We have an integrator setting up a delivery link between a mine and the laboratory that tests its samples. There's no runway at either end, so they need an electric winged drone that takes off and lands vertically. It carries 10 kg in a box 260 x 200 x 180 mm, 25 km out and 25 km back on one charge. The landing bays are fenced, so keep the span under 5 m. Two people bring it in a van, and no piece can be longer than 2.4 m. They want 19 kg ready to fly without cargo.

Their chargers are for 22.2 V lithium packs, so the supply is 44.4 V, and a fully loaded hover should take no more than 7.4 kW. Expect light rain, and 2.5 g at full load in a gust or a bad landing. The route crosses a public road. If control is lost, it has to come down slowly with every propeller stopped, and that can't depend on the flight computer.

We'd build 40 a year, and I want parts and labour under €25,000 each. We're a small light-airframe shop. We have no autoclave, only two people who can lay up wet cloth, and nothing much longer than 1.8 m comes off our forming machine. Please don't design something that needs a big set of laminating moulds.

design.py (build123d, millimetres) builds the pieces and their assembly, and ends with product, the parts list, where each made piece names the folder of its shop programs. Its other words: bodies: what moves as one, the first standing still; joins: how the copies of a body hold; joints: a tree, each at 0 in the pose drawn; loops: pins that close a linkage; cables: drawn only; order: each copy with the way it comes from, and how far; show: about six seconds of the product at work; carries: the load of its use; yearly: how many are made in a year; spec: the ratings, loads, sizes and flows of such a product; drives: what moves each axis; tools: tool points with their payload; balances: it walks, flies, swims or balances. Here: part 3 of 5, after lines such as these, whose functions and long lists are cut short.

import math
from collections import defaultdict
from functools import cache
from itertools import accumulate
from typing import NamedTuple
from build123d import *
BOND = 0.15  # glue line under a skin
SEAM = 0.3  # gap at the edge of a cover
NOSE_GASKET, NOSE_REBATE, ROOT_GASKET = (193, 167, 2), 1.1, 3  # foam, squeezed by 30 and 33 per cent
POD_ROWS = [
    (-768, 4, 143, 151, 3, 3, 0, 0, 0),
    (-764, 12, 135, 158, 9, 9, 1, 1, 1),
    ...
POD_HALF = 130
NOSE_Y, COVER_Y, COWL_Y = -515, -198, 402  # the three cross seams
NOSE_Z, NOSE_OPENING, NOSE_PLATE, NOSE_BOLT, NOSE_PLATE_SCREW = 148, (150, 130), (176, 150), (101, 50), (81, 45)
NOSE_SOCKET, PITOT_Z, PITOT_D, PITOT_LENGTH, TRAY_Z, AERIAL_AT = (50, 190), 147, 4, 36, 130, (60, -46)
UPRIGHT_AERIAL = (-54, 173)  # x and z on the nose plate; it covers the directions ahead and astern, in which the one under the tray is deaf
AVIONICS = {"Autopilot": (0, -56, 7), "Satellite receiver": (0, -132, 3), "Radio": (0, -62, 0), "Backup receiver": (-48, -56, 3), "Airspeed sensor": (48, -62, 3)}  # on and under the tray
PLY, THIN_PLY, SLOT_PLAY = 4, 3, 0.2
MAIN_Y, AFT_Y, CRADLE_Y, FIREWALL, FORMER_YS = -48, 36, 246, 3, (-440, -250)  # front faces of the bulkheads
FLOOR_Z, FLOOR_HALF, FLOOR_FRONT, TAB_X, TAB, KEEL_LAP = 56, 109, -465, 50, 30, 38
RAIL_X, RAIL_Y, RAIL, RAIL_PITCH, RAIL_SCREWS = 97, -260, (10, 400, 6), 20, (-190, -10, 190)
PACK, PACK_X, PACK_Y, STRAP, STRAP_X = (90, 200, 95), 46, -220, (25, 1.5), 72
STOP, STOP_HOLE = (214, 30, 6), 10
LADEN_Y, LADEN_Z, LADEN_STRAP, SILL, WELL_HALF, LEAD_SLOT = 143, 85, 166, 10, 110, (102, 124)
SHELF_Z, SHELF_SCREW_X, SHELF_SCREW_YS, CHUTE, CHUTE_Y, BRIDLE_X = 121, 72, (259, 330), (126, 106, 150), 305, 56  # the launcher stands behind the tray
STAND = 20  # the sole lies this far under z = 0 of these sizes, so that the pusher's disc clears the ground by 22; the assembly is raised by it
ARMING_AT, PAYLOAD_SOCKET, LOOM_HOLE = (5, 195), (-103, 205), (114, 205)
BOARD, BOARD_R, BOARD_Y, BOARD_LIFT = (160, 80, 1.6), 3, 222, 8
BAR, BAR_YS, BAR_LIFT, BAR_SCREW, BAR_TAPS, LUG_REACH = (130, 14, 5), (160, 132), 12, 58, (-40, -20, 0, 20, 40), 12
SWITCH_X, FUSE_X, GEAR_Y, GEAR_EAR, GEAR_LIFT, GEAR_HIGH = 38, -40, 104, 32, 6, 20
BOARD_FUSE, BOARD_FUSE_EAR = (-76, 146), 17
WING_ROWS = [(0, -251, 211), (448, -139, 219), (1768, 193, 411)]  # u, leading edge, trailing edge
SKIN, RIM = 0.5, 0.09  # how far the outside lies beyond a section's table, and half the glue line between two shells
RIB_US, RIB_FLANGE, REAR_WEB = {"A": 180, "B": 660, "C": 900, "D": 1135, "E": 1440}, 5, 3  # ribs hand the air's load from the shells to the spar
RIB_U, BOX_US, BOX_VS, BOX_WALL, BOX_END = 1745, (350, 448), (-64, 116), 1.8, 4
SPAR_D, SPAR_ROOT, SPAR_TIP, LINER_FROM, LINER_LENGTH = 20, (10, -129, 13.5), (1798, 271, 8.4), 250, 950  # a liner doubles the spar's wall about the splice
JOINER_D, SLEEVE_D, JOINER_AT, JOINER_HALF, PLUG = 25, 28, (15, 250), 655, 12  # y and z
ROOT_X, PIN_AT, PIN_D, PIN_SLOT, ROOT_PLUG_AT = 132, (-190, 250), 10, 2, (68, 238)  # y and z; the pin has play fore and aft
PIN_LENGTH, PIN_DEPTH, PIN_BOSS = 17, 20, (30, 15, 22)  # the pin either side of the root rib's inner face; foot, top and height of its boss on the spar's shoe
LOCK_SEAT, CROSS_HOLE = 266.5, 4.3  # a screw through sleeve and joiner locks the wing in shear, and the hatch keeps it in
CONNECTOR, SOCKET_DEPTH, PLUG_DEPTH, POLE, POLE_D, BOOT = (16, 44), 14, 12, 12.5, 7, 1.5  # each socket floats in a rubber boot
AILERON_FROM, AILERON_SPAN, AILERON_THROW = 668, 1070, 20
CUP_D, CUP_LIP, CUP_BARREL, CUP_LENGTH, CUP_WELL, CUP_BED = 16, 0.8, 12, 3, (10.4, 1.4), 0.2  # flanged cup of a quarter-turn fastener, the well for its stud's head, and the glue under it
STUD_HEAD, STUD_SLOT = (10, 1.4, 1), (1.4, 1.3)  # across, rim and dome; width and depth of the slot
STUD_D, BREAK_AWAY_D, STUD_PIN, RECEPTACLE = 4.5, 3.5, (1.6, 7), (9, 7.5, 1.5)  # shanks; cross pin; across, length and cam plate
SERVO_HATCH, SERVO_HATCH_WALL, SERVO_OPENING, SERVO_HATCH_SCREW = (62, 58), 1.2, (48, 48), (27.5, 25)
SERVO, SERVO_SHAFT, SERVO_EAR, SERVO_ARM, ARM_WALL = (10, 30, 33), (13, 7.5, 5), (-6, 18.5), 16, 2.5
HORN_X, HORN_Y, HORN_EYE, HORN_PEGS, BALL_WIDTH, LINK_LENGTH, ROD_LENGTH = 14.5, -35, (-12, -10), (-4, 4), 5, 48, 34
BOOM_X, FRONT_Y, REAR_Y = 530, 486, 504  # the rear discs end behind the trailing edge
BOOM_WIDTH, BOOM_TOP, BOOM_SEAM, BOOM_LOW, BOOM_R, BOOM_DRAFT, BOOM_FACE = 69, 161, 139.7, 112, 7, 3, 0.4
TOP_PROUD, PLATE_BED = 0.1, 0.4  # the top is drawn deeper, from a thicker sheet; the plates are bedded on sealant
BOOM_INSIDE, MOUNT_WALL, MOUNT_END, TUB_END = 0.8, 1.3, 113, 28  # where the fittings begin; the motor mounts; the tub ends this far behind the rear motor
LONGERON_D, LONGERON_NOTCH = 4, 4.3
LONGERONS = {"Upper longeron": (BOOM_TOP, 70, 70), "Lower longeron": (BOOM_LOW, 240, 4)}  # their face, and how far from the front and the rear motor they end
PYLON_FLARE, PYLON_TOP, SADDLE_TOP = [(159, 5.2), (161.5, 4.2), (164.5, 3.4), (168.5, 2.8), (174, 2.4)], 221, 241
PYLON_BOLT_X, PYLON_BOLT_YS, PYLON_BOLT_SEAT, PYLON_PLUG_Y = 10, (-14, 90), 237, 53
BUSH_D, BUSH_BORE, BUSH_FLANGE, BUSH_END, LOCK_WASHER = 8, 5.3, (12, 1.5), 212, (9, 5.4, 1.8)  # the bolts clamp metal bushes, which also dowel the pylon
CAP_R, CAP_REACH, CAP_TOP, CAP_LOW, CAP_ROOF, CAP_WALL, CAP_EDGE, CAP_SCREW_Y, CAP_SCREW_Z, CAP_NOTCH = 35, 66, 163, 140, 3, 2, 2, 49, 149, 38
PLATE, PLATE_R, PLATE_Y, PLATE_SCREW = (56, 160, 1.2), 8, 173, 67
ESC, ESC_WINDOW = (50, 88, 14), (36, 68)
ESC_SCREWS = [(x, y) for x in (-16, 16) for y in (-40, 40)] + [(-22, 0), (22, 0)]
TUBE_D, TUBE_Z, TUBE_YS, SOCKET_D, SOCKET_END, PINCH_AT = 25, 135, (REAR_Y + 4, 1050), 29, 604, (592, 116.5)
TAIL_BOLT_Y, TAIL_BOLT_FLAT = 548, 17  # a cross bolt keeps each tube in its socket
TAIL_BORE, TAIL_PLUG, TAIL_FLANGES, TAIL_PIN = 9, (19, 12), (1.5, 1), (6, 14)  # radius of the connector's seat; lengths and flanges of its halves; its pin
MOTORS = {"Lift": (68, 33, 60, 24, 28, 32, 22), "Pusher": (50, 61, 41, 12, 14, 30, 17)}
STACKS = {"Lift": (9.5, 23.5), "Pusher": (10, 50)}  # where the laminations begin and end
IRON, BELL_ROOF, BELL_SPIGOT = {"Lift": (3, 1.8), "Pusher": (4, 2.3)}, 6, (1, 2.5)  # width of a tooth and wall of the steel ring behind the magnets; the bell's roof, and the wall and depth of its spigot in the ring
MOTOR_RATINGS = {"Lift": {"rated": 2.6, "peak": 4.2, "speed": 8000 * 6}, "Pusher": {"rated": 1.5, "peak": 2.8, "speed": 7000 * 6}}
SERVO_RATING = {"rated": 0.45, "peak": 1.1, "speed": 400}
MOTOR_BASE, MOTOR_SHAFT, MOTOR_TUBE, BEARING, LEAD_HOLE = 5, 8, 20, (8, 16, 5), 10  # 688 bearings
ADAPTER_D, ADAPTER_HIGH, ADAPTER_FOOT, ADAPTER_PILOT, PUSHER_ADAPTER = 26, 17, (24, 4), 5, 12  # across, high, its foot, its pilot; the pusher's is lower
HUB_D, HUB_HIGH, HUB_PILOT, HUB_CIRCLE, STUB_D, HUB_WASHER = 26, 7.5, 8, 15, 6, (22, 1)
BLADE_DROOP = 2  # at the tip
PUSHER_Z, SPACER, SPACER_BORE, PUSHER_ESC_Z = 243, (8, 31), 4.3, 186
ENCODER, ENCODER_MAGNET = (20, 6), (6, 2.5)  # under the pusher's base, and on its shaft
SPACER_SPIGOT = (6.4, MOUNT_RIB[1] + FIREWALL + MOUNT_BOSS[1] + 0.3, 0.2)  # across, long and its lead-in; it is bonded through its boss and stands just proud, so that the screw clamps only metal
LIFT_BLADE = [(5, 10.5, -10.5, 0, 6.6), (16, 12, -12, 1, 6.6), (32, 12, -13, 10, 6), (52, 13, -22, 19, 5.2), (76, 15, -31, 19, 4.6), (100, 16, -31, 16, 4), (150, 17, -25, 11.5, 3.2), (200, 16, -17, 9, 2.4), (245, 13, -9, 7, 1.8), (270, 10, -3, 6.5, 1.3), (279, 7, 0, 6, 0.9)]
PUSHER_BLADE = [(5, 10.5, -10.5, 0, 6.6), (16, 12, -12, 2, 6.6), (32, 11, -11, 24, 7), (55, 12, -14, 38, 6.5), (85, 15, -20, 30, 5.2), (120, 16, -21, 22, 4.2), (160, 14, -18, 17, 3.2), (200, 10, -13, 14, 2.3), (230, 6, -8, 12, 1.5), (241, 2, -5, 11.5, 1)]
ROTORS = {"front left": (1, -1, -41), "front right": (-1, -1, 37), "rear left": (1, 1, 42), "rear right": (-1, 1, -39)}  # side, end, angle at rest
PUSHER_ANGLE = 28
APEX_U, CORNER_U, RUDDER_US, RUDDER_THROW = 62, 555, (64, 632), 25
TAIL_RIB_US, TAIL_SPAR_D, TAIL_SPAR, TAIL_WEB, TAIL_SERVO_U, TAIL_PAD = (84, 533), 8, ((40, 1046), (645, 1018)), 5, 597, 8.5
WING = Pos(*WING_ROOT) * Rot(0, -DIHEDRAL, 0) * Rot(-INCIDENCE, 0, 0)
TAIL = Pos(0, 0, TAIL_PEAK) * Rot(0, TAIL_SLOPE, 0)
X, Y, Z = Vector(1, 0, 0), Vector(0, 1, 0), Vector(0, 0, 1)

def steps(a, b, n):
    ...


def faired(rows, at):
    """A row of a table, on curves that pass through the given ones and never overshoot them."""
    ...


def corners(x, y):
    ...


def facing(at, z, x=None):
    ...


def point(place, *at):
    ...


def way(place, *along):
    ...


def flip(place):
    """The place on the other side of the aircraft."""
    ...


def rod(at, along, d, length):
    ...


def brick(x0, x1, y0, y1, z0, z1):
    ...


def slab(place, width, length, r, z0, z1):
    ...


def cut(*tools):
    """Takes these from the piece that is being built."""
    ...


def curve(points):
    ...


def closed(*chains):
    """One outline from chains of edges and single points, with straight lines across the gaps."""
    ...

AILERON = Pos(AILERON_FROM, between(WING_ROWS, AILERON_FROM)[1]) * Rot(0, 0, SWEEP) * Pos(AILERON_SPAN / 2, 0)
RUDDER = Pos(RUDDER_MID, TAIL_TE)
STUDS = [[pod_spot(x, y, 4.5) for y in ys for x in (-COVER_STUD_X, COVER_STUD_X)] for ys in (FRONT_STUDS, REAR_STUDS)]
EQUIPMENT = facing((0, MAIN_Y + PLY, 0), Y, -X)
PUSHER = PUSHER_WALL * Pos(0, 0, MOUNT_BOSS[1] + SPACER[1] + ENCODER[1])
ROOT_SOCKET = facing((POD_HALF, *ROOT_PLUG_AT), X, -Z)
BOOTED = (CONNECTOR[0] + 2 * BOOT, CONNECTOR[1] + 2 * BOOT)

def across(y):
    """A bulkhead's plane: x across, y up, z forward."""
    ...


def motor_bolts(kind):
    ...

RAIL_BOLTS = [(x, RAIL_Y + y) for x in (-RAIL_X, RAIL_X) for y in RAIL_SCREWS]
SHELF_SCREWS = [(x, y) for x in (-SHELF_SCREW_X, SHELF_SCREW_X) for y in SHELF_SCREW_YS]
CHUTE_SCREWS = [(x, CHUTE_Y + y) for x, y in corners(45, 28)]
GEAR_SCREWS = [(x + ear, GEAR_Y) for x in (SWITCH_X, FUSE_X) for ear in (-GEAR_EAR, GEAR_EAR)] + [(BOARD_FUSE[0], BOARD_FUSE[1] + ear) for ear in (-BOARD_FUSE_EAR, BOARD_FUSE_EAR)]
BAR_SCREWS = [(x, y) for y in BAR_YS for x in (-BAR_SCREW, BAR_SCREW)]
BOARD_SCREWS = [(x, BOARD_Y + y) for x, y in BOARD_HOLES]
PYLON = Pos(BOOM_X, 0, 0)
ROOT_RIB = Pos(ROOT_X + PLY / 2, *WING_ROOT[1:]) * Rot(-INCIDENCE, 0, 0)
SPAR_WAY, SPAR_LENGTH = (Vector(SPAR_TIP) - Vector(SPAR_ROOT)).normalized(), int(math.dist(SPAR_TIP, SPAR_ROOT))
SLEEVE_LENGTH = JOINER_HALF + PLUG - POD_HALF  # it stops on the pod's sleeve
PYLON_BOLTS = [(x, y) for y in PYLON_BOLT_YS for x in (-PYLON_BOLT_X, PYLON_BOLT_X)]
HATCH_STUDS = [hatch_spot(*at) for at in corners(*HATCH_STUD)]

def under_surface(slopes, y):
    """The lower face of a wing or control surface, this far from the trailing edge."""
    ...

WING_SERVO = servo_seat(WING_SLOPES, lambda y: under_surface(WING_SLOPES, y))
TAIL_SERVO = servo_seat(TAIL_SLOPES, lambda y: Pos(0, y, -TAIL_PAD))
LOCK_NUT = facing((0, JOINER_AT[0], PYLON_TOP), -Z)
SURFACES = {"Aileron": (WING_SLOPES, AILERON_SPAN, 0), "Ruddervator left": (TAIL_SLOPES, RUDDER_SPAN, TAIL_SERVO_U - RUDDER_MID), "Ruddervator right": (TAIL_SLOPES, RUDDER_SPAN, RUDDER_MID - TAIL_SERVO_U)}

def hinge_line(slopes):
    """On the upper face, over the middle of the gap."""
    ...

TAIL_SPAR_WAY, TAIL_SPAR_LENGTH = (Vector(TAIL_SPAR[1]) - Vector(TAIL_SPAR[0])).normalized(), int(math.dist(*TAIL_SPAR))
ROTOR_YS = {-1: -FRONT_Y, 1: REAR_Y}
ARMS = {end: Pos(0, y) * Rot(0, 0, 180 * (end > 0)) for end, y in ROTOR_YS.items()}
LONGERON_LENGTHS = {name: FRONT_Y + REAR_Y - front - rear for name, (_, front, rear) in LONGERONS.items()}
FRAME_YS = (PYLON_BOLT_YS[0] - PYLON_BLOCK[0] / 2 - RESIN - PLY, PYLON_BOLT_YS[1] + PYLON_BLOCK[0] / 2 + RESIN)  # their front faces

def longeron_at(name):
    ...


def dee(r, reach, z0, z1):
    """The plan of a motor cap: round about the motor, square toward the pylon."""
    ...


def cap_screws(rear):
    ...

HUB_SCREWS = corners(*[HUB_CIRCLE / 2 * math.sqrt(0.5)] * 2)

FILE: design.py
@cache
def make_adapter(high):
    with BuildPart() as adapter:
        with BuildSketch(Plane.XZ):
            r, (foot, step), pilot, top = ADAPTER_D / 2, ADAPTER_FOOT, HUB_PILOT / 2 - 0.025, high + ADAPTER_PILOT
            Polygon((STUB_D / 2, 0), (foot / 2, 0), (foot / 2, step), (r, step + r - foot / 2), (r, high - 0.5), (r - 0.5, high), (pilot, high), (pilot, top - 0.2), (pilot - 0.2, top), (STUB_D / 2, top), align=None)
        revolve(axis=Axis.Z)
        cut(*[rod((*at, 0), Z, 3.2, high) for at in HUB_SCREWS])
    return adapter.part


@cache
def make_hub_washer():
    with BuildPart() as washer:
        with BuildSketch():
            Circle(HUB_WASHER[0] / 2)
            Circle(STUB_D / 2, mode=Mode.SUBTRACT)
            with Locations(*HUB_SCREWS):
                Circle(1.6, mode=Mode.SUBTRACT)
        extrude(amount=HUB_WASHER[1])
    return washer.part


@cache
def make_motor_spacer():  # z = 0 is the shoulder on the firewall's boss
    with BuildPart() as spacer:
        with BuildSketch(Plane.XZ):
            r, bore, spigot, (_, long, lead_in) = SPACER[0] / 2, SPACER_BORE / 2, SPACER_SPIGOT[0] / 2, SPACER_SPIGOT
            Polygon((bore, -long), (spigot - lead_in, -long), (spigot, lead_in - long), (spigot, 0), (r, 0), (r, SPACER[1]), (bore, SPACER[1]), align=None)
        revolve(axis=Axis.Z)
    return spacer.part


# ======================================================================== bought units
# Outrunners: z = 0 is the mounting face, and the lead leaves toward +y
def stack(kind):
    """Where the laminations begin and end, and the radius of the teeth's roots."""
    return *STACKS[kind], round(MOTORS[kind][2] * 0.29)


def bearing_seats(kind):
    return 1.5, MOTORS[kind][1] - 6.5 - BEARING[2]


def teeth(kind):
    (z0, z1, root), stator, count = stack(kind), *MOTORS[kind][2:4]
    half = IRON[kind][0] / 2
    return [Rot(0, 0, 360 * k / count) * brick(root - 1, stator / 2 - 0.8, -half, half, z0, z1) for k in range(count)]


@cache
def make_motor_base(kind):
    bell, high, *_, lead = MOTORS[kind]
    low, top = bearing_seats(kind)
    with BuildPart() as base:
        add([rod((0, 0, 0), Z, bell - 4, MOTOR_BASE), rod((0, 0, 0), Z, MOTOR_TUBE, top + BEARING[2])])
        chamfer(base.edges().group_by(Axis.Z)[0], 1)
        cut(rod((0, 0, 0), Z, BEARING[1] - 2, high), rod((0, 0, 0), Z, BEARING[1], low + BEARING[2]), rod((0, 0, top), Z, BEARING[1], 9))
        with BuildSketch():
            with PolarLocations(lead, 4):
                Circle(4.5)
            with Locations(*motor_bolts(kind)):
                Circle(2)
        extrude(amount=MOTOR_BASE, mode=Mode.SUBTRACT)
    return base.part


@cache
def make_motor_stator(kind):
    (z0, z1, root), stator, count = stack(kind), *MOTORS[kind][2:4]
    with BuildPart() as iron:
        with BuildSketch(Plane.XY.offset(z0)):
            Circle(stator / 2)
            Circle(stator / 2 - 1.2, mode=Mode.SUBTRACT)
            with PolarLocations(stator / 2, count, 180 / count):
                Rectangle(5, 1.6, mode=Mode.SUBTRACT)
            Circle(root)
            Circle(MOTOR_TUBE / 2, mode=Mode.SUBTRACT)
        extrude(amount=z1 - z0)
        add(teeth(kind))
    return iron.part

@cache
def make_motor_winding(kind):
    (z0, z1, root), stator, count = stack(kind), *MOTORS[kind][2:4]
    with BuildPart() as coils:
        with BuildSketch(Plane.XY.offset(z0 - 3)):
            Circle(stator / 2 - 1.4)
            Circle(root + 0.2, mode=Mode.SUBTRACT)
        extrude(amount=z1 - z0 + 6)
        chamfer(coils.edges().group_by(Axis.Z)[-1], 1.2)
        with BuildSketch(Plane.XY.offset(z0 - 2)):
            with PolarLocations((root + stator / 2) / 2, count, 180 / count):
                Rectangle(stator / 2 - root + 2, 0.8)
        extrude(amount=z1, mode=Mode.SUBTRACT)
        add(teeth(kind), mode=Mode.SUBTRACT)
    return coils.part


@cache
def make_motor_bell(kind):
    r, high, shaft = MOTORS[kind][0] / 2, MOTORS[kind][1], MOTOR_SHAFT / 2 - 0.01
    roof, seat, (wall, deep) = high - BELL_ROOF, r - IRON[kind][1], BELL_SPIGOT
    with BuildPart() as bell:
        with BuildSketch(Plane.XZ):
            Polygon((shaft, roof - 0.45), (5, roof - 0.45), (5, roof), (seat - wall, roof), (seat - wall, roof - deep), (seat, roof - deep), (seat, roof), (r, roof),
                    (r, high - 3.3), (r - 0.8, high - 2.5), (HUB_D / 2 + 2, high - 1), (HUB_D / 2, high), (shaft, high), align=None)
        revolve(axis=Axis.Z)
        cut(*[rod((*at, roof), Z, 3, BELL_ROOF) for at in HUB_SCREWS])
    return bell.part


@cache
def make_motor_ring(kind):
    """The bell's steel skirt, which closes the magnets' flux."""
    r, high, low = MOTORS[kind][0] / 2, MOTORS[kind][1], MOTOR_BASE + 2
    roof, seat = high - BELL_ROOF, r - IRON[kind][1]
    with BuildPart() as ring:
        with BuildSketch(Plane.XZ):
            Polygon((seat, low), (r, low), (r, high - 14), (r - 0.4, high - 13.5), (r, high - 13), (r, roof), (seat, roof), align=None)
        revolve(axis=Axis.Z)
    return ring.part


@cache
def make_motor_shaft(kind):
    high, r, stub = MOTORS[kind][1], MOTOR_SHAFT / 2 - 0.01, STUB_D / 2 - 0.02
    with BuildPart() as shaft:
        with BuildSketch(Plane.XZ):
            Polygon((0, 0.1), (r, 0.1), (r, 0.55), (3.5, 0.55), (3.5, 1.45), (r, 1.45), (r, high), (stub, high), (stub, high + 4), (0, high + 4), align=None)
        revolve(axis=Axis.Z)
    return shaft.part


@cache
def make_motor_magnets(kind):
    (z0, z1, _), (bell, _, stator, _, poles, *_) = stack(kind), MOTORS[kind]
    with BuildPart() as magnets:
        with BuildSketch(Plane.XY.offset(z0 - 0.5)):
            Circle(bell / 2 - IRON[kind][1])
            Circle(stator / 2 + 0.5, mode=Mode.SUBTRACT)
            with PolarLocations(bell / 2 - IRON[kind][1] - 2.8, poles):
                Rectangle(5, 1.5, mode=Mode.SUBTRACT)
        extrude(amount=z1 - z0 + 1)
    return magnets.part


@cache
def make_motor_bearing():
    bore, outside, width = BEARING
    with BuildPart() as bearing:
        with BuildSketch(Plane.XZ):
            with Locations((bore / 2, 0)):
                Rectangle((outside - bore) / 2, width, align=Align.MIN)
            with Locations(((bore + outside) / 4, 0), ((bore + outside) / 4, width)):
                Rectangle(1.8, 0.8, mode=Mode.SUBTRACT)  # shields
        revolve(axis=Axis.Z)
    return bearing.part


@cache
def make_motor_clip():
    with BuildPart() as clip:
        with BuildSketch(Plane.XY.offset(0.6)):
            Circle(5.2)
            Circle(3.52, mode=Mode.SUBTRACT)
            with Locations((5, 0)):
                Rectangle(5, 2, mode=Mode.SUBTRACT)
        extrude(amount=0.8)
    return clip.part


def make_shaft_encoder():  # z = 0 against the motor's base
    d, high = ENCODER
    with BuildPart() as encoder:
        with BuildSketch():
            Circle(d / 2)
            for turn in (45, -45):
                SlotCenterToCenter(MOTORS["Pusher"][5], SPACER[0], rotation=turn)
            with Locations(*motor_bolts("Pusher")):
                Circle(SPACER_BORE / 2, mode=Mode.SUBTRACT)
        extrude(amount=-high)
        cut(rod((0, 0, 0), -Z, ENCODER_MAGNET[0] + 4, ENCODER_MAGNET[1] + 1))
    return encoder.part


def make_shaft_magnet():
    with BuildPart() as magnet:
        add(rod((0, 0, 0), -Z, *ENCODER_MAGNET))
    return magnet.part


@cache
def make_propeller(pusher, hand):
    """hand 1 turns anticlockwise about z; a lift propeller pulls toward +z, the pusher toward -z."""
    rows, up, droop = (PUSHER_BLADE, -1, 0) if pusher else (LIFT_BLADE, 1, BLADE_DROOP)

    def section(r, lead, trail, angle, thick):
        rise, camber, neck = math.tan(math.radians(angle)), 0.3 * min(r / 80, 1) ** 2, max(1 - r / 60, 0)
        half = lambda s: math.sqrt(s) * (neck * math.sqrt(1 - s) + 1.25 * (1 - neck) * (1 - s)) + 0.06 * s  # oval at the hub, an aerofoil further out
        spot = lambda s, side: Vector(r, hand * (y := lead + (trail - lead) * s), HUB_HIGH / 2 - droop * (r / rows[-1][0]) ** 2 + up * (y * rise + thick * (camber * 4 * s * (1 - s) + side * half(s))))
        marks = [f * f for f in steps(0, 1, 6)]
        return closed([curve([spot(s, 1) for s in marks[:0:-1]] + [spot(s, -1) for s in marks])])

    blade = Solid.make_loft([section(r, *faired(rows, r)) for r in steps(rows[0][0], rows[-1][0], 22)])
    with BuildPart() as propeller:
        add([Rot(0, 0, 90) * rod((0, 0, 0), Z, HUB_D, HUB_HIGH), blade, Rot(0, 0, 180) * blade])
        cut(rod((0, 0, 0), Z, HUB_PILOT, HUB_HIGH), *[rod((*at, 0), Z, 3.2, HUB_HIGH) for at in HUB_SCREWS])
    return propeller.part


@cache
def make_controller_case():
    """z = 0 is the mounting face; the fins stand above it."""
    with BuildPart() as case:
        add(slab(Pos(), ESC[0], ESC[1], 3, -ESC[2], 0))
        add(slab(Pos(), ESC_WINDOW[0] - 1, ESC_WINDOW[1] - 1, 2, 0, 6))
        with BuildSketch(Plane.XY.offset(2)):
            with GridLocations(4, 0, 8, 1):
                Rectangle(2.4, ESC_WINDOW[1])
            Rectangle(10, 34, mode=Mode.SUBTRACT)
        extrude(amount=5, mode=Mode.SUBTRACT)
        cut(slab(Pos(), 38, 72, 2, -ESC[2], -2.5), slab(Pos(), 25, ESC[1] + 2, 0, -ESC[2], -2.5), *[rod((*at, 0), -Z, 2.5, 7) for at in ESC_SCREWS])
    return case.part


@cache
def make_controller_board():
    with BuildPart() as board:
        add(slab(Pos(), 37.8, 71.8, 2, -6.1, -4.5))
        with BuildSketch(Plane.XY.offset(-4.5)):  # power transistors, against the case
            with GridLocations(11, 13, 3, 4):
                Rectangle(8, 10)
        extrude(amount=2)
        add([rod((x, 8, -9.5), Y, 7.5, 20) for x in (-12, 12)] + [brick(-5, 5, -8, 2, -7.3, -6), brick(-11, 11, -35.9, -30, -12, -6), brick(-7, 7, 30, 35.9, -12, -6)])
    return board.part


@cache
def make_servo_case():
    """z is the output's axis; x is the thickness."""
    thick, length, high = SERVO
    ear_z, middle = SERVO_EAR[0] - SERVO_SHAFT[0], -SERVO_SHAFT[1]
    with BuildPart() as case:
        add(slab(Pos(0, middle), thick, length, 1.5, -high, 0))
        add(slab(facing((-1, middle, ear_z), X, Y), 2 * SERVO_EAR[1] + 7, 7, 3, 0, 2))
        cut(*[rod((-2, middle + y, ear_z), X, 2.4, 4) for y in (-SERVO_EAR[1], SERVO_EAR[1])], rod((0, 0, -5), Z, 5.05, 5))
    return case.part


@cache
def make_servo_arm():
    start = HORN_X - SERVO_SHAFT[0]
    with BuildPart() as arm:
        with BuildSketch(Plane.XY.offset(start)):
            Circle(4)
            Polygon((-3, SERVO_ARM), (-3.5, 0), (3.5, 0), (3, SERVO_ARM), align=None)
            with Locations((0, SERVO_ARM)):
                Circle(3)
                Circle(1.05, mode=Mode.SUBTRACT)
        extrude(amount=ARM_WALL)
        add(rod((0, 0, -4.95), Z, 5, start + 5))
    return arm.part


LINK_REACH, LINK_THREAD = 15, 9


@cache
def make_link_body():
    """The ball's axis is z, and the shank points to +y."""
    with BuildPart() as link:
        Cylinder(4.2, 3)
        add(rod((0, 3.5, 0), Y, 4.8, LINK_REACH - 3.5))
        Sphere(3.03, mode=Mode.SUBTRACT)
        cut(rod((0, LINK_REACH, 0), -Y, 3, LINK_THREAD))
    return link.part


@cache
def make_link_ball():
    with BuildPart() as ball:
        Sphere(3)
        Box(8, 8, BALL_WIDTH, mode=Mode.INTERSECT)
        Cylinder(1.02, 8, mode=Mode.SUBTRACT)
    return ball.part


def keyed(play, z0, z1):
    """The connectors' mating outline, round at one end only."""
    return Pos(0, -POLE, 0) * dee(6 + play, 2 * POLE + 6 + play, z0, z1)


@cache
def make_wing_socket():
    with BuildPart() as socket:
        add(slab(Pos(), *CONNECTOR, 1, -SOCKET_DEPTH, 0))
        cut(keyed(0.15, -8.5, 1))
        chamfer(socket.faces().sort_by(Axis.Z)[-1].inner_wires()[0].edges(), 0.8)
        add([rod((0, y, -9), Z, POLE_D, 7) for y in (-POLE, POLE)] + [rod((x, y, -9), Z, 1, 6) for x in (-2.5, 0, 2.5) for y in (-3, 0, 3)])
        chamfer(socket.edges().filter_by_position(Axis.Z, -2.1, -1.9), 0.8)
    return socket.part


@cache
def make_socket_boot():  # moulded on to the socket; it ends behind the socket's face, clear of the plug
    with BuildPart() as boot:
        with BuildSketch(Plane.XY.offset(-BOOT)):
            RectangleRounded(*BOOTED, 1 + BOOT)
            RectangleRounded(*CONNECTOR, 1, mode=Mode.SUBTRACT)
        extrude(amount=BOOT - SOCKET_DEPTH)
    return boot.part


@cache
def make_wing_plug():
    with BuildPart() as plug:
        add([slab(Pos(), *CONNECTOR, 1, 0, PLUG_DEPTH), keyed(0, -8, 0)])
        chamfer(plug.edges().group_by(Axis.Z)[0], 1)
        cut(*[rod((0, y, -9), Z, POLE_D + 0.05, 8) for y in (-POLE, POLE)], brick(-3.5, 3.5, -4.5, 4.5, -9, -2))
    return plug.part


@cache
def make_tail_receptacle():
    """It is coaxial, and mates at any angle as the tail's tube goes home; z = 0 is its face."""
    with BuildPart() as socket:
        with BuildSketch(Plane.XZ):
            r, bore, flange = TAIL_BORE - 0.1, TAIL_PIN[0] / 2 + 0.05, TUBE_D / 2 - 0.3
            Polygon((0, -TAIL_PLUG[0]), (r, -TAIL_PLUG[0]), (r, -TAIL_FLANGES[0]), (flange, -TAIL_FLANGES[0]), (flange, 0), (bore + 1.5, 0), (bore, -2), (bore, -TAIL_PIN[1] - 1), (0, -TAIL_PIN[1] - 1), align=None)
        revolve(axis=Axis.Z)
    return socket.part


@cache
def make_tail_plug():  # z = 0 is the tube's end
    with BuildPart() as plug:
        with BuildSketch(Plane.XZ):
            r, pin, flange, face = TUBE_D / 2 - 1.1, TAIL_PIN[0] / 2, TUBE_D / 2 - 0.3, -TAIL_FLANGES[1]
            Polygon((0, face - TAIL_PIN[1]), (pin - 1.5, face - TAIL_PIN[1]), (pin, face - TAIL_PIN[1] + 2), (pin, face), (flange, face), (flange, 0), (r, 0), (r, TAIL_PLUG[1]), (0, TAIL_PLUG[1]), align=None)
        revolve(axis=Axis.Z)
    return plug.part


def keyhole(d, z0, z1):
    """It passes a stud whose cross pin lies along y."""
    return rod((0, 0, z0), Z, d + 0.2, z1 - z0), slab(Pos(), STUD_PIN[0] + 0.4, STUD_PIN[1] + 0.5, 0.5, z0, z1)


@cache
def make_stud_cup():
    """z = 0 is the cover's face."""
    (well, deep), low = CUP_WELL, CUP_LIP - CUP_LENGTH
    with BuildPart() as cup:
        with BuildSketch(Plane.XZ):
            Polygon((0, low), (CUP_BARREL / 2, low), (CUP_BARREL / 2, 0), (CUP_D / 2, 0), (CUP_D / 2, 0.3), (CUP_D / 2 - 1, CUP_LIP), (well / 2, CUP_LIP), (well / 2, CUP_LIP - deep), (0, CUP_LIP - deep), align=None)
        revolve(axis=Axis.Z)
        cut(*keyhole(STUD_D, low, CUP_LIP))
    return cup.part


@cache
def make_stud(d):
    """Locked, with slot and cross pin along x; z = 0 is the cover's face."""
    (head, rim, dome), (pin, long), seat = STUD_HEAD, STUD_PIN, CUP_LIP - CUP_WELL[1]
    pin_z, top = CUP_LIP - CUP_LENGTH - CUP_BED - RECEPTACLE[2] - pin / 2, seat + rim + dome
    with BuildPart() as stud:
        with BuildSketch(Plane.XZ):
            with BuildLine():
                Polyline((0, top), (0, pin_z - 2.5), (d / 2 - 0.6, pin_z - 2.5), (d / 2, pin_z - 1.7), (d / 2, seat), (head / 2, seat), (head / 2, seat + rim))
                TangentArc((0, top), (head / 2, seat + rim), tangent=(1, 0))
            make_face()
        revolve(axis=Axis.Z)
        add(rod((-long / 2, 0, pin_z), X, pin, long))
        cut(slab(Pos(), head + 1, STUD_SLOT[0], 0, top - STUD_SLOT[1], top + 1))
    return stud.part


@cache
def make_receptacle(d):
    wide, long, plate = RECEPTACLE
    with BuildPart() as receptacle:
        add(rod((0, 0, 0), -Z, wide, long))
        chamfer(receptacle.edges().group_by(Axis.Z)[0], 0.3)
        cut(rod((0, 0, -plate), -Z, STUD_PIN[1] + 0.7, long), *keyhole(d, -plate - 1, 0))
    return receptacle.part


@cache
def make_grommet():
    with BuildPart() as grommet:
        with BuildSketch(Plane.XZ):
            with Locations((3.55, -1.2)):
                Rectangle(2.45, FIREWALL + 2.4, align=Align.MIN)
            with Locations((LEAD_HOLE / 2, 0)):
                Rectangle(2, FIREWALL, align=Align.MIN, mode=Mode.SUBTRACT)
        revolve(axis=Axis.Z)
    return grommet.part


@cache
def make_round_socket():
    """z = 0 is the panel's face."""
    with BuildPart() as socket:
        add([rod((0, 0, -11), Z, 16, 22), rod((0, 0, 0), Z, 21, 2)])
        cut(rod((0, 0, 3), Z, 12.6, 9))
        add(brick(4.8, 7, -1, 1, 3, 11))  # key
    return socket.part


def make_round_plug():
    with BuildPart() as plug:
        add([rod((0, 0, 3), Z, 20, 12), rod((0, 0, 15), Z, 15, 12), rod((0, 0, 21), X, 10, 20)])
        cut(rod((0, 0, 3), Z, 16.1, 8).cut(rod((0, 0, 3), Z, 12.5, 8)), brick(4.7, 7, -1.05, 1.05, 3, 11))
    return plug.part


@cache
def make_panel_nut():  # M16 x 1
    with BuildPart() as nut:
        with BuildSketch():
            RegularPolygon(9.5, 6, major_radius=False)
            Circle(8, mode=Mode.SUBTRACT)
        extrude(amount=3)
    return nut.part


def make_arming_button():
    with BuildPart() as button:
        add([rod((0, 0, -20), Z, 16, 20), rod((0, 0, 0), Z, 18.5, 1.5), rod((0, 0, 1.5), Z, 12, 0.6)])
    return button.part


PACK_POLES, PACK_SOCKET, PACK_PLUG = (-5.5, 5.5), Pos(0, PACK[1] / 2 - 35, PACK[2]), (22, 50, 18)  # the socket is on top, where a hand reaches it


@cache
def make_battery_pack():
    with BuildPart() as pack:
        Box(*PACK, align=(Align.CENTER, Align.CENTER, Align.MIN))
        fillet(pack.edges().filter_by(Axis.Y), 4)
        cut(slab(PACK_SOCKET, 18.2, 44.2, 6, -16.5, 1))
    return pack.part


@cache
def make_battery_plug():
    with BuildPart() as plug:
        add([slab(Pos(), 18, 44, 6, -16, 0), slab(Pos(), *PACK_PLUG[:2], 2, 0, PACK_PLUG[2])])
    return plug.part


@cache
def make_battery_strap():  # sewn round both stops, and closed on top by hook and loop
    thick, foot = STRAP[1], (Align.CENTER, Align.MIN)
    eyes = [(end * (PACK[1] + STOP[1] + thick + 0.1) / 2, RAIL[2] + STOP[2] / 2) for end in (-1, 1)]
    with BuildPart() as strap:
        with BuildSketch(Plane.YZ):
            with Locations((0, RAIL[2])):
                Rectangle(PACK[1] + 2 * thick, PACK[2] + thick - RAIL[2], align=foot)
            with Locations(*eyes):
                Rectangle(STOP[1] + thick - 0.1, STOP[2] + 2 * thick)
                Rectangle(STOP[1] - thick - 0.1, STOP[2], mode=Mode.SUBTRACT)
            Rectangle(PACK[1], PACK[2], align=foot, mode=Mode.SUBTRACT)
        extrude(amount=STRAP[0] / 2, both=True)
    return strap.part


@cache
def make_tray_strap():  # drawn up flat while the tray is empty
    with BuildPart() as strap:
        with BuildSketch(Plane.YZ):
            RectangleRounded(LADEN_STRAP + 2 * STRAP[1], PLY + 2 * STRAP[1], 2)
            Rectangle(LADEN_STRAP, PLY, mode=Mode.SUBTRACT)
        extrude(amount=STRAP[0] / 2, both=True)
    return strap.part


def make_parachute():  # its launcher shears the nylon cross pins of the rear cover's four studs
    with BuildPart() as can:
        add(slab(Pos(), CHUTE[0], CHUTE[1], 14, 0, CHUTE[2]))
        fillet(can.edges().group_by(Axis.Z)[-1], 5)
        cut(slab(Pos(), CHUTE[0] - 16, CHUTE[1] - 16, 8, CHUTE[2] - 1, CHUTE[2] + 1), *[rod((x, y - CHUTE_Y, 0), Z, 4, 9) for x, y in CHUTE_SCREWS])
    return can.part


def make_power_unit(finned):
    """Switch or fuse holder, with two ears and two terminals."""
    with BuildPart() as unit:
        add([slab(Pos(), 2 * GEAR_EAR + 9, 12, 4, 0, 2), slab(Pos(), 54, 34 if finned else 22, 3, 0, GEAR_HIGH - 4)])
        add([rod((x, 0, 0), Z, 11, GEAR_HIGH) for x in (-20, 20)] + [brick(x - 0.8, x + 0.8, -15, 15, 0, GEAR_HIGH) for x in steps(-10, 10, 5) if finned])
        cut(*[rod((x, 0, 0), Z, 3.4, 3) for x in (-GEAR_EAR, GEAR_EAR)])
    return unit.part


def make_board_fuse():
    """A holder with two ears, and the blade fuse in it."""
    with BuildPart() as holder:
        add([slab(Pos(), 9, 2 * BOARD_FUSE_EAR + 8, 3, 0, 2), slab(Pos(), 10, 24, 2, 0, 14), slab(Pos(), 5, 19, 1, 14, 22)])
        cut(*[rod((0, y, 0), Z, 3.4, 3) for y in (-BOARD_FUSE_EAR, BOARD_FUSE_EAR)])
    return holder.part


LUG_HIGH = 15


@cache
def make_cable_lug():
    with BuildPart() as lug:
        with BuildSketch():
            with Locations((0, LUG_REACH / 2)):
                SlotCenterToCenter(LUG_REACH, 10, rotation=90)
            Circle(2.65, mode=Mode.SUBTRACT)
        extrude(amount=1)
        add(rod((0, LUG_REACH, 0), Z, 9, LUG_HIGH))
    return lug.part


def make_autopilot():
    with BuildPart() as pilot:
        add([slab(Pos(), 45, 84, 5, 0, 13), slab(Pos(), 38, 38, 4, 13, 30)])
        cut(*[brick(x - 5, x + 5, y - 2, y + 2, 9, 14) for x in (-13, 0, 13) for y in (-35, -26, 26, 35)])
    return pilot.part


def make_satellite_receiver():
    with BuildPart() as puck:
        add(rod((0, 0, 0), Z, 46, 15))
        fillet(puck.edges().group_by(Axis.Z)[-1], 6)
    return puck.part


def make_module(width, length, high):
    """A small board with its shielded chip and its socket."""
    with BuildPart() as module:
        add([slab(Pos(), width, length, 2, 0, 2), brick(-width * 0.4, width * 0.4, -length * 0.4, length * 0.15, 2, high), brick(-width * 0.3, width * 0.3, length / 2 - 5, length / 2, 2, 6)])
    return module.part


@cache
def make_aerial():
    with BuildPart() as aerial:
        add(slab(Pos(), 9, 76, 2, 0, 1.2))
    return aerial.part


TUBES = {"Joiner": (JOINER_D - 0.1, JOINER_D - 4, 2 * JOINER_HALF), "Pod sleeve": (SLEEVE_D, JOINER_D, 2 * POD_HALF), "Wing sleeve": (SLEEVE_D, JOINER_D, SLEEVE_LENGTH),
         "Wing spar": (SPAR_D, SPAR_D - 2, SPAR_LENGTH), "Spar liner": (SPAR_D - 2.1, SPAR_D - 4, LINER_LENGTH),
         "Tail tube": (TUBE_D, TUBE_D - 2, TUBE_YS[1] - TUBE_YS[0]), "Tail spar": (TAIL_SPAR_D, TAIL_SPAR_D - 2, TAIL_SPAR_LENGTH)}
CROSS_HOLES = {"Joiner": (JOINER_HALF - BOOM_X, JOINER_HALF + BOOM_X), "Wing sleeve": (BOOM_X - POD_HALF,), "Tail tube": (TAIL_BOLT_Y - TUBE_YS[0],)}


@cache
def make_tube(d, bore, length, lead_in=0, holes=()):
    with BuildPart() as tube:
        with BuildSketch():
            Circle(d / 2)
            Circle(bore / 2, mode=Mode.SUBTRACT)
        extrude(amount=length)
        if lead_in:
            chamfer(tube.edges().filter_by(GeomType.CIRCLE), lead_in)
        cut(*[rod((-d, 0, z), X, CROSS_HOLE, 2 * d) for z in holes])
    return tube.part


@cache
def make_longeron(name):
    with BuildPart() as longeron:
        add(rod((0, 0, 0), Z, LONGERON_D, LONGERON_LENGTHS[name]))
        chamfer(longeron.edges().filter_by(GeomType.CIRCLE), 0.5)
    return longeron.part


# ======================================================================== standard parts
CAP_HEADS, BUTTON_HEADS, KEYS, NUTS = {2: 3.8, 3: 5.5, 4: 7, 5: 8.5}, {2.5: (4.7, 1.4), 3: (5.7, 1.65), 4: (7.6, 2.2)}, {2: 1.5, 2.5: 2, 3: 2.5, 4: 3, 5: 4}, {2: (4, 1.6), 3: (5.5, 2.4), 4: (7, 5)}


@cache
def make_screw(standard, d, length):
    r = d / 2
    with BuildPart() as screw:
        with BuildSketch(Plane.XZ):
            shank = [(r, 0), (r, 0.12 * d - length), (0.39 * d, -length), (0, -length)]
            if standard == "ISO4762":
                top, head = d, [(CAP_HEADS[d] / 2 - 0.07 * d, d), (CAP_HEADS[d] / 2, 0.9 * d), (CAP_HEADS[d] / 2, 0)]
            elif standard == "ISO7380":
                wide, top = BUTTON_HEADS[d]
                head = [(0.2 * wide, top), (0.36 * wide, 0.72 * top), (0.46 * wide, 0.4 * top), (wide / 2, 0.15 * top), (wide / 2, 0)]
            else:
                top, head, shank = 0.83 * d, [(0.64 * d, 0.83 * d), (0.95 * d, 0.4 * d), (0.95 * d, 0)], [(r, 0), (r, 0.8 * d - length), (0.2, -length), (0, -length)]
            Polygon((0, top), *head, *shank, align=None)
        revolve(axis=Axis.Z)
        with BuildSketch(Plane.XY.offset(top)):
            RegularPolygon(KEYS.get(d, 1.6) / 2 * (1 if standard == "ISO4762" else 0.8), 6, major_radius=False)
        extrude(amount=-0.4 * d, mode=Mode.SUBTRACT)
    return screw.part


@cache
def make_nut(d):
    flats, high = NUTS[d]
    with BuildPart() as nut:
        with BuildSketch():
            RegularPolygon(flats / 2, 6, major_radius=False)
        extrude(amount=0.8 * d)
        add(rod((0, 0, 0), Z, 0.94 * flats, high))
        cut(rod((0, 0, 0), Z, d, high))
    return nut.part


@cache
def make_insert(d, length):
    with BuildPart() as insert:
        add(rod((0, 0, 0), -Z, d + 1, length))
        cut(rod((0, 0, 0), -Z, d, length))
    return insert.part


@cache
def make_push_rod():
    with BuildPart() as stud:
        add(rod((0, 0, 0), -Z, 3, ROD_LENGTH))
    return stud.part


# ======================================================================== putting it together
PLACES, JOINS, BODIES, JOINTS, LOOPS, DRIVES = defaultdict(list), [], {"airframe": []}, [], [], []
HERE, OVER, RECEPTACLES = Location(), Rot(180, 0, 0), {}
HANDS = {1: "left", -1: "right"}
TAIL_RIB_NAMES = dict(zip(TAIL_RIB_US, ("Upper tail rib", "Lower tail rib")))


def xyz(v):
    return [round(c, 4) for c in Vector(v)]


def spot(v):
    """A point of the aircraft as it stands on its skid."""
    return xyz(Vector(v) + Z * STAND)


def sided(side, thing):
    """A place or a vector of the left side, on either side."""
    if isinstance(thing, Location):
        return thing if side > 0 else flip(thing)
    return Vector(side * Vector(thing).X, Vector(thing).Y, Vector(thing).Z)


def copy_of(piece, place):
    PLACES[piece].append(Pos(0, 0, STAND) * place)
    return f"{piece}-{len(PLACES[piece])}"


def join(these, those, how="glue"):
    JOINS.extend([a, b, how] for a in these for b in those)


class Bench:
    """A sub-assembly: it places the copies, and notes their joins and the order in which they go in."""

    def __init__(self, name):
        self.name, self.steps = name, []

    def step(self, copies, along, travel):
        how = {"in_place": along} if isinstance(along, str) else {"path": [xyz(v) for v in along]} if isinstance(along, list) else {"from": xyz(along), "travel": travel}
        self.steps.append({"put": copies, **(how if self.steps else {})})

    def put(self, piece, places, along=None, travel=60, on=(), how="glue"):
        """The copies come in along a direction or a path, or else down their own z axes."""
        places = places if isinstance(places, list) else [places]
        copies, rows = [copy_of(piece, at) for at in places], defaultdict(list)
        for copy, at in zip(copies, places):
            rows[tuple(xyz(way(at, 0, 0, 1))) if along is None else ()].append(copy)
        for own, row in rows.items():
            self.step(row, own or along, travel)
        join(copies, on, how)
        return copies

    def unit(self, parts, along, travel=80):
        """The parts of one bought unit."""
        copies = [copy_of(*part) for part in parts]
        self.step(copies, along, travel)
        return copies

    def inserts(self, d, places, host):  # knurled, and melted in rather than pressed
        return self.put(f"Insert M{d}", places, travel=12, on=host, how="press")

    def take(self, other, along, travel=100):
        self.steps.append({"group": other.name, "steps": other.steps})
        self.step(["@" + other.name], along, travel)


def hinge(name, on, copies, place, **more):
    """The copies turn about the place's z axis."""
    BODIES[name] = copies
    JOINTS.append({"name": name, "type": "hinge", "on": on, "moves": name, "at": spot(place.position), "axis": xyz(way(place, 0, 0, 1)), **more})


def fit_motor(bench, kind, name, place, rotor):
    parts = [(f"{kind} motor {part}", place) for part in ("base", "stator", "winding")] + [(f"{kind} motor bearing", place * Pos(0, 0, z)) for z in bearing_seats(kind)]
    copies = bench.unit(parts + [(f"{kind} motor {part}", rotor) for part in ("bell", "shaft", "flux ring", "magnets", "clip")], way(place, 0, 0, 1))
    hinge(name, "airframe", copies[len(parts):], place)
    DRIVES.append({"joint": name, "by": [copies[0], copies[len(parts)]], **MOTOR_RATINGS[kind]})


def fit_propeller(bench, kind, name, rotor, adapter, propeller):
    high, screw = (ADAPTER_HIGH, "Button screw M3x30") if kind == "Lift" else (PUSHER_ADAPTER, "Button screw M3x25")
    seat = rotor * Pos(0, 0, MOTORS[kind][1] + high)
    BODIES[name] += bench.put(adapter, seat * Pos(0, 0, -high)) + bench.put(propeller, seat) + bench.put("Hub washer", seat * Pos(0, 0, HUB_HIGH))
    BODIES[name] += bench.put(screw, [seat * Pos(*at, HUB_HIGH + HUB_WASHER[1]) for at in HUB_SCREWS])


def fit_socket(bench, place, host):
    """A wing's socket in its boot."""
    _, boot = bench.unit([("Wing socket", place), ("Socket boot", place)], way(place, 0, 0, 1), 20)
    join([boot], host)


def fit_controller(bench, place, wall):
    bench.unit([("Controller case", place), ("Controller board", place)], way(place, 0, 0, -1), 30)
    bench.put("Button screw M2.5x6" if wall < 2 else "Button screw M2.5x8", [place * Pos(*at, wall) for at in ESC_SCREWS], travel=12)


def fit_cover(bench, name, piece, place, studs, tongues=(), stud="Quarter-turn stud"):
    """A cover with its cups and tongues, and the studs that a quarter turn locks in their receptacles."""
    cover, receptacles, studs = Bench(name), [RECEPTACLES[tuple(xyz(s.position))] for s in studs], [s * Pos(0, 0, CUP_BED) for s in studs]
    shell = cover.put(piece, place)
    cover.put("Stud cup", studs, travel=10, on=shell)
    for tongue in tongues:
        cover.put(tongue, HERE, -Z, 15, shell)
    bench.take(cover, way(place, 0, 0, 1), 40)
    for at, receptacle in zip(studs, receptacles):
        bench.put(stud, at, travel=20, on=receptacle, how="clamp")
        bench.steps[-1]["turn"] = {"at": spot(at.position), "axis": xyz(way(at, 0, 0, 1)), "angle": 90}


def fit_receptacles(bench, studs, host, piece="Receptacle"):
    for s in studs:
        RECEPTACLES[tuple(xyz(s.position))] = bench.put(piece, s * Pos(0, 0, CUP_LIP - CUP_LENGTH), travel=12, on=host)


def servo_throw(slopes, seat, angle):
    """The servo's angle that turns the surface by this one."""
    pivot = hinge_line(slopes)
    eye, turn = point(pivot * Rot(angle, 0, 0) * pivot.inverse() * under_surface(slopes, HORN_Y), SERVO_SHAFT[0], *HORN_EYE), 0
    for _ in range(12):
        turn += math.degrees(((eye - point(seat * Pos(*SERVO_SHAFT) * Rot(turn, 0, 0), 0, 0, -SERVO_ARM)).length - LINK_LENGTH) / SERVO_ARM)
    return math.trunc(turn * 10) / 10


def fit_surface(bench, name, piece, place, faces):
    """A control surface on its hinge tape, with horn, servo and push rod."""
    slopes, span, shift = SURFACES[piece]
    seat, throw, tape = (WING_SERVO, AILERON_THROW, "Aileron hinge") if piece == "Aileron" else (TAIL_SERVO, RUDDER_THROW, "Ruddervator hinge")
    pivot = place * hinge_line(slopes)
    hatch, horn = place * Pos(shift, 0) * seat, place * Pos(shift + HORN_X + ARM_WALL / 2, 0) * under_surface(slopes, HORN_Y)
    up, out, down = way(place, 0, 0, 1), way(place, 1, 0, 0), way(hatch, 0, 0, -1)

    flap = Bench(name)
    surface = flap.put(piece, place)
    surface += flap.put(piece + " core", place, out, span + 10, surface)
    surface += flap.put("Horn", horn, way(horn, 0, 0, -1), 20, surface)
    strip = flap.put(tape, pivot * Rot(-math.degrees(math.atan(slopes[0])), 0, 0), travel=20, on=surface[:1] + faces)
    bench.take(flap, up, 50)

    servo = Bench(name + " servo")
    servo.put("Servo hatch", hatch)
    case, arm = servo.unit([("Servo case", hatch * facing(SERVO_SHAFT, X, -Z)), ("Servo arm", hatch * facing(SERVO_SHAFT, X, -Y))], -down, 30)
    servo.put("Tapping screw", [hatch * Pos(SERVO_EAR[0], y, SERVO_SHAFT[2] + 1) for y in (-SERVO_EAR[1], SERVO_EAR[1])], travel=15)
    bench.take(servo, down, 30)
    bench.put("Tapping screw", [hatch * Pos(*at, -SERVO_HATCH_WALL) * OVER for at in corners(*SERVO_HATCH_SCREW)], travel=15)

    eyes = [point(hatch, HORN_X + ARM_WALL + BALL_WIDTH / 2, SERVO_SHAFT[1], SERVO_SHAFT[2] - SERVO_ARM), point(horn, (ARM_WALL + BALL_WIDTH) / 2, *HORN_EYE)]
    along = (eyes[1] - eyes[0]).normalized()
    ends = [facing(eye, out, (along * sign).cross(out)) for eye, sign in zip(eyes, (1, -1))]
    link = Bench(name + " link")
    stud = link.put("Push rod", facing(eyes[0] + along * (LINK_LENGTH + ROD_LENGTH) / 2, along))
    for end in ends:
        stud += link.put("Nut M3", end * facing((0, LINK_REACH, 0), Y), way(end, 0, -1, 0), 15)
    links = [link.unit([("Link body", end), ("Link ball", end)], way(end, 0, -1, 0), 20) for end in ends]
    bench.take(link, out, 12)
    bolts = bench.put("Cap screw M2x10", [end * Pos(0, 0, BALL_WIDTH / 2) for end in ends], travel=14)
    nuts = bench.put("Nut M2", [end * Pos(0, 0, -BALL_WIDTH / 2 - ARM_WALL) * OVER for end in ends], travel=8)

    hinge(name + " servo", "airframe", [arm, links[0][1], bolts[0], nuts[0]], hatch * facing(SERVO_SHAFT, X), range=sorted(servo_throw(slopes, seat, a) for a in (-throw, throw)))
    hinge(name + " rod", name + " servo", [*stud, links[0][0], links[1][0]], ends[0], range=[-45, 45])
    hinge(name, "airframe", [*surface, links[1][1], bolts[1], nuts[1]], pivot * facing((0, 0, 0), X), range=[-throw, throw], flexes=strip[0])
    LOOPS.append({"between": [name + " rod", name], "at": spot(eyes[1]), "axis": xyz(out)})
    DRIVES.append({"joint": name + " servo", "by": [case, arm], **SERVO_RATING})


def lay_up(bench, face, side, inward):
    """A wing's shell in its mould: the face, its two plies, and their cores."""
    hand, place = HANDS[side], sided(side, WING)
    skin = bench.put(f"{face} skin {hand}", place)
    plies = [bench.put(f"{face} {panel} ply {hand}", place, inward, on=skin)[0] for panel in ("inner", "outer")]
    return skin, plies, [bench.put(f"{face} {panel} core {hand}", place, inward, on=[ply])[0] for panel, ply in zip(("inner", "outer"), plies)]

def build_wing(side):
    hand, at = HANDS[side], lambda place: sided(side, place)
    wing, top, up, outward = Bench(hand + " wing"), Bench(hand + " upper shell"), at(way(WING, 0, 0, 1)), at(way(WING, *SPAR_WAY))
    (lower, lower_plies, lower_cores), (upper, upper_plies, upper_cores) = lay_up(wing, "Lower", side, up), lay_up(top, "Upper", side, -up)
    (inner_plies, outer_plies), cores = [list(pair) for pair in zip(lower_plies, upper_plies)], list(zip(lower_cores, upper_cores))
    wing.put("Wing nose tape " + hand, at(WING), up, on=inner_plies + outer_plies)
    wing.put("Rear web", at(WING * AILERON), up, on=outer_plies)
    ribs = [wing.put("Wing rib " + name, at(WING * Pos(u, 0)), up, on=cores[u > WING_ROWS[1][0]])[0] for name, u in RIB_US.items()]
    ribs += wing.put("Wing rib K", at(WING * Pos(RIB_U, 0)), up, on=outer_plies)
    box = wing.put("Pylon box " + hand, at(WING), up, on=inner_plies)
    fit_receptacles(wing, [at(WING * s) for s in HATCH_STUDS], box)
    wing.put("Servo frame", at(WING * AILERON * WING_SERVO * Pos(0, 0, SKIN + BOND)), on=outer_plies[:1])

    root = Bench(hand + " root")
    rib = root.put("Root rib", at(ROOT_RIB))
    shoe = root.put("Spar shoe " + hand, at(WING), at(X), 15, rib)
    root.put("Root pin", at(facing((ROOT_X + PLY, *PIN_AT), -X)), at(-X), PIN_DEPTH + PLY + 5, rib + shoe)
    root.put("Wing plug", at(ROOT_SOCKET), at(X), 25, rib)
    wing.take(root, up, 70)
    beam = Bench(hand + " spar")
    spar = beam.put("Wing spar", at(WING * facing(SPAR_ROOT, SPAR_WAY)))
    beam.put("Spar liner", at(WING * facing(SPAR_ROOT, SPAR_WAY) * Pos(0, 0, LINER_FROM)), -outward, LINER_FROM + LINER_LENGTH + 10, spar)
    wing.take(beam, outward, SPAR_LENGTH)
    join(spar, shoe + box + ribs)
    sleeve = Bench(hand + " sleeve")
    tube = sleeve.put("Wing sleeve", at(facing((POD_HALF, *JOINER_AT), X, Z)))
    sleeve.put("Sleeve plug", at(facing((JOINER_HALF + BOND, *JOINER_AT), X)), travel=20, on=tube)
    wing.take(sleeve, at(-X), SLEEVE_LENGTH + 10)
    join(tube, rib + box + ribs[:1])
    wing.take(top, up, 80)
    join(upper, lower)
    join(rib, inner_plies)
    wing.put("Wing tip " + hand, at(WING), outward, 100, outer_plies + spar)
    saddle = Bench(hand + " saddle")
    foot = saddle.put("Saddle " + hand, at(PYLON))
    saddle.inserts(4, at(PYLON * LOCK_NUT), foot)
    saddle.put("Wing plug", at(PYLON * Pos(0, PYLON_PLUG_Y, PYLON_TOP)), -Z, 25, foot)
    wing.take(saddle, -Z, 30)
    join(foot, lower)
    wing.put("Pylon bush", [at(PYLON * Pos(*bolt, PYLON_BOLT_SEAT) * OVER) for bolt in PYLON_BOLTS], Z, 70, box + foot)
    wing.put("Root gasket", at(Pos(-(PLY + ROOT_GASKET) / 2, 0) * ROOT_RIB), at(-X), 25, rib)
    fit_surface(wing, hand + " aileron", "Aileron", at(WING * AILERON), upper)
    return wing


def arm_place(side, end):
    return Pos(side * BOOM_X, 0) * ARMS[end]


def rotor_place(side, end, angle):
    return Pos(side * BOOM_X, ROTOR_YS[end], CAP_TOP) * Rot(0, 0, angle)


def tube_end(side):
    return facing((side * BOOM_X, TUBE_YS[0], TUBE_Z), Y, X)


def build_boom(side):
    """The fittings are bonded into the top as it lies in its mould, and the tub closes over them."""
    boom, tub, pylon = Bench(HANDS[side] + " boom"), Bench(HANDS[side] + " tub"), sided(side, PYLON)
    top = boom.put("Boom top", pylon)
    neck = boom.put("Pylon ply", pylon, -Z, 120, top)
    head = boom.put("Pylon head", pylon, -Z, 120, neck)
    boom.put("Insert M5", [pylon * Pos(*at, BUSH_END) for at in PYLON_BOLTS], travel=22, on=head, how="press")
    fit_socket(boom, pylon * Pos(0, PYLON_PLUG_Y, PYLON_TOP), head)
    floor = tub.put("Boom tub", pylon)
    plies, rods = boom.put("Boom top ply", pylon, -Z, 40, top) + tub.put("Boom tub ply", pylon, Z, 40, floor), []
    for bench, ply, inward, (name, (_, front, _)) in zip((boom, tub), plies, (-Z, Z), LONGERONS.items()):
        rods += bench.put(name, [pylon * facing(sided(k, longeron_at(name)) + Y * (front - FRONT_Y), Y) for k in HANDS], inward, 40, [ply])
    boom.put("Pylon frame", [pylon * Pos(0, y) for y in FRAME_YS], -Z, 120, head + plies)
    mounts = {}
    for end, name in ((-1, "front"), (1, "rear")):
        place, rear = arm_place(side, end), end > 0
        seats = [place * Pos(0, PLATE_Y + y, BOOM_TOP - BOOM_INSIDE) for y in (-PLATE_SCREW, PLATE_SCREW)]
        mount, block = Bench(f"{HANDS[side]} {name} mount"), Bench(f"{HANDS[side]} {name} block")
        mounts[end] = mount.put(name.title() + " mount", place, on=plies + rods[:4 if rear else 2])
        mount.inserts(3, seats[:1] + [place * s * Pos(0, 0, -CAP_WALL - 0.1) for s in cap_screws(rear)], mounts[end])
        block.inserts(3, seats[1:], block.put("Plate block", seats[1], on=plies[:1]))
        boom.take(mount, -Z, 60)
        boom.take(block, -Z, 40)
    boom.take(tub, -Z, 40)
    join(top, floor)
    boom.put("Boom leg", pylon, -Z, 40, floor)
    for name, (_, end, angle) in [rotor for rotor in ROTORS.items() if rotor[1][0] == side]:
        place, rear = arm_place(side, end), end > 0
        seat = place * Pos(0, PLATE_Y, BOOM_TOP + PLATE_BED)
        if rear:
            socket = boom.put("Tail socket", pylon, Y, 50, mounts[end])
            boom.put("Tail receptacle", tube_end(side) * Pos(0, 0, -TAIL_FLANGES[1]), travel=125, on=socket)
        plate = Bench(name + " controller")
        plate.put("Controller plate", seat)
        fit_controller(plate, seat, PLATE[2])
        boom.take(plate, Z, 30)
        boom.put("Button screw M3x6", [seat * Pos(0, y, PLATE[2]) for y in (-PLATE_SCREW, PLATE_SCREW)], travel=12)
        drive = Bench(name + " drive")
        drive.put(("Front cap", "Rear cap")[rear], place)
        fit_motor(drive, "Lift", name + " rotor", place * Pos(0, 0, CAP_TOP), rotor_place(side, end, angle))
        drive.put("Cap screw M4x8", [place * Pos(*at, CAP_TOP - CAP_ROOF) * OVER for at in motor_bolts("Lift")], travel=30)
        boom.take(drive, Z, 40)
        boom.put("Button screw M3x6", [place * s for s in cap_screws(rear)], travel=12)
    return boom


def build_tail():
    tail = Bench("tail")
    apex, tubes = tail.put("Tail apex", HERE), {}
    for side, hand in HANDS.items():
        place = TAIL if side > 0 else flip(TAIL) * Rot(0, 180, 0)
        panel, top, up, down = Bench(hand + " panel"), Bench(hand + " tail shell"), way(place, 0, 0, 1), way(place, *TAIL_SPAR_WAY)
        skins, plies = [], []
        for shell, letter, inward in ((panel, "B", up), (top, "A", -up)):
            skins += shell.put("Tail skin " + letter, place)
            plies += shell.put("Tail ply " + letter, place, inward, 20, skins[-1:])
            shell.put("Tail core " + letter, place, inward, 20, plies[-1:])
        panel.put("Tail web", place, up, 20, plies)
        ribs = [panel.put(name, place * Pos(u, 0), up, 30, plies)[0] for u, name in TAIL_RIB_NAMES.items()]
        spar = panel.put("Tail spar", place * facing(TAIL_SPAR[0], TAIL_SPAR_WAY), down, TAIL_SPAR_LENGTH, ribs)
        panel.put("Tail nose tape", place, up, 30, plies)
        panel.take(top, up, 30)
        join(skins[:1], skins[1:])
        tail.take(panel, down, 60)
        join(apex, plies + spar)
        corner = tail.put("Tail corner " + hand, sided(side, TAIL), down, 130, plies + spar)
        tubes[side] = tail.put("Tail tube", tube_end(side), -Y, 100, corner)
        tail.put("Tail plug", tube_end(side), -Y, 20, tubes[side])
        fit_surface(tail, hand + " ruddervator", "Ruddervator " + hand, sided(side, TAIL * RUDDER), [skins[side > 0]] + corner)
    return tail, tubes


def fit_panel_part(bench, piece, place, wall):
    """A round socket or button, with its nut behind the wall."""
    bench.put(piece, place, travel=25)
    bench.put("Panel nut", place * Pos(0, 0, -wall) * OVER, travel=22)


def build_core():
    core = Bench("core")
    main = core.put("Main bulkhead", Pos(0, MAIN_Y))
    carrier = core.put("Power carrier", EQUIPMENT, on=main)
    for spots, d, high in ((BOARD_SCREWS, 3, BOARD_LIFT), (BAR_SCREWS, 4, BAR_LIFT), (GEAR_SCREWS, 3, GEAR_LIFT)):
        core.inserts(d, [EQUIPMENT * Pos(*at, high) for at in spots], carrier)
    core.put("Bus bar", [EQUIPMENT * Pos(0, y, BAR_LIFT) for y in BAR_YS])
    core.put("Button screw M4x10", [EQUIPMENT * Pos(*at, BAR_LIFT + BAR[2]) for at in BAR_SCREWS])
    lugs = [EQUIPMENT * Pos(x, y, BAR_LIFT + BAR[2]) for y in BAR_YS for x in BAR_TAPS if (y, x) != (BAR_YS[0], BAR_TAPS[1])]
    core.put("Cable lug", lugs)
    core.put("Cap screw M5x6", [lug * Pos(0, 0, 1) for lug in lugs])
    core.put("Power switch", EQUIPMENT * Pos(SWITCH_X, GEAR_Y, GEAR_LIFT))
    core.put("Main fuse", EQUIPMENT * Pos(FUSE_X, GEAR_Y, GEAR_LIFT))
    core.put("Board fuse", EQUIPMENT * Pos(*BOARD_FUSE, GEAR_LIFT))
    core.put("Power board", EQUIPMENT * Pos(0, BOARD_Y, BOARD_LIFT))
    core.put("Button screw M3x6", [EQUIPMENT * Pos(*at, GEAR_LIFT + 2) for at in GEAR_SCREWS] + [EQUIPMENT * Pos(*at, BOARD_LIFT + BOARD[2]) for at in BOARD_SCREWS])
    fit_panel_part(core, "Round socket", across(MAIN_Y) * Pos(*PAYLOAD_SOCKET), PLY)

    hold = Bench("cargo floor")
    floor = hold.put("Cargo floor", Pos(0, 0, FLOOR_Z))
    web = hold.put("Front keel", HERE, -Z, 20, floor)
    formers = [hold.put(name, Pos(0, y), -Z, 60, floor + web)[0] for name, y in zip(("Front former", "Rear former"), FORMER_YS)]
    hold.put("Cargo rail", [Pos(side * RAIL_X, RAIL_Y, FLOOR_Z + PLY) for side in HANDS])
    hold.put("Button screw M4x10", [Pos(*at, FLOOR_Z) * OVER for at in RAIL_BOLTS], travel=15)
    core.take(hold, -Y, 20)
    join(floor + web, main)

    deck = core.put("Wing deck", HERE, Z, 90, main)
    aft = core.put("Aft bulkhead", Pos(0, AFT_Y), -Z, 90, deck)
    tray = core.put("Battery tray", Pos(0, 0, LADEN_Z - PLY), Y, 20, aft)
    web += core.put("Rear keel", HERE, -Z, 80, main + aft + tray)
    cradle = core.put("Battery cradle", HERE, Y, 30, tray)
    core.inserts(4, [Pos(*at, SHELF_Z) for at in SHELF_SCREWS], cradle)
    core.put("Tray strap", [Pos(side * STRAP_X, LADEN_Y, LADEN_Z - PLY / 2) for side in HANDS], "threaded", on=tray, how="tie")
    fit_receptacles(core, STUDS[1][:2], deck, "Small receptacle")
    return core, deck, web, main + aft + formers + cradle


def build_nose():
    face = NOSE_Y - SEAM
    wall, tray_at = across(face) * Pos(0, NOSE_Z), Pos(0, face, TRAY_Z)
    rack = Bench("avionics")
    plate = rack.put("Nose plate", wall * Pos(0, 0, -PLY))
    fit_panel_part(rack, "Round socket", NOSE_PLUG, PLY)
    tray = rack.put("Avionics tray", tray_at, -Y, 20, plate)
    pads = rack.put("Damper pad", [tray_at * Pos(0, AVIONICS["Autopilot"][1] + y, THIN_PLY) for y in (-28, 28)], travel=20, on=tray)
    for name, (x, y, z) in AVIONICS.items():
        rack.put(name, tray_at * Pos(x, y, z) * Rot(0, 180 * (z == 0), 0), travel=20, on=pads if name == "Autopilot" else tray)
    rack.put("Aerial", tray_at * Pos(*AERIAL_AT) * OVER, travel=20, on=tray)
    rack.put("Aerial", across(face) * Pos(*UPRIGHT_AERIAL), travel=20, on=plate)

    nose = Bench("nose")
    cone = nose.put("Nose cone", HERE)
    nose.inserts(4, [wall * Pos(*at, -SEAM) * OVER for at in corners(*NOSE_BOLT)], cone)
    nose.inserts(3, [wall * Pos(*at) * OVER for at in corners(*NOSE_PLATE_SCREW)], cone)
    nose.put("Pitot tube", facing((0, POD_ROWS[0][0], PITOT_Z), Y), -Y, PITOT_LENGTH + 5, cone)
    nose.take(rack, Y, 180)
    nose.put("Button screw M3x8", [wall * Pos(*at, -PLY) * OVER for at in corners(*NOSE_PLATE_SCREW)], travel=15)
    return nose


NOSE_PLUG = facing((NOSE_SOCKET[0], NOSE_Y - SEAM + PLY, NOSE_SOCKET[1]), Y, X)
ARMING = facing((POD_HALF, *ARMING_AT), X)
PUSHER_ROTOR = PUSHER * Rot(0, 0, PUSHER_ANGLE)
PACKS = {side: Pos(side * PACK_X, PACK_Y, FLOOR_Z + PLY) for side in HANDS}
PACK_PLUGS = {side: at * PACK_SOCKET for side, at in PACKS.items()}
STOPS = [Pos(0, PACK_Y + end * PACK[1] / 2, FLOOR_Z + PLY + RAIL[2]) * Rot(0, 0, 180 * (end < 0)) for end in (-1, 1)]
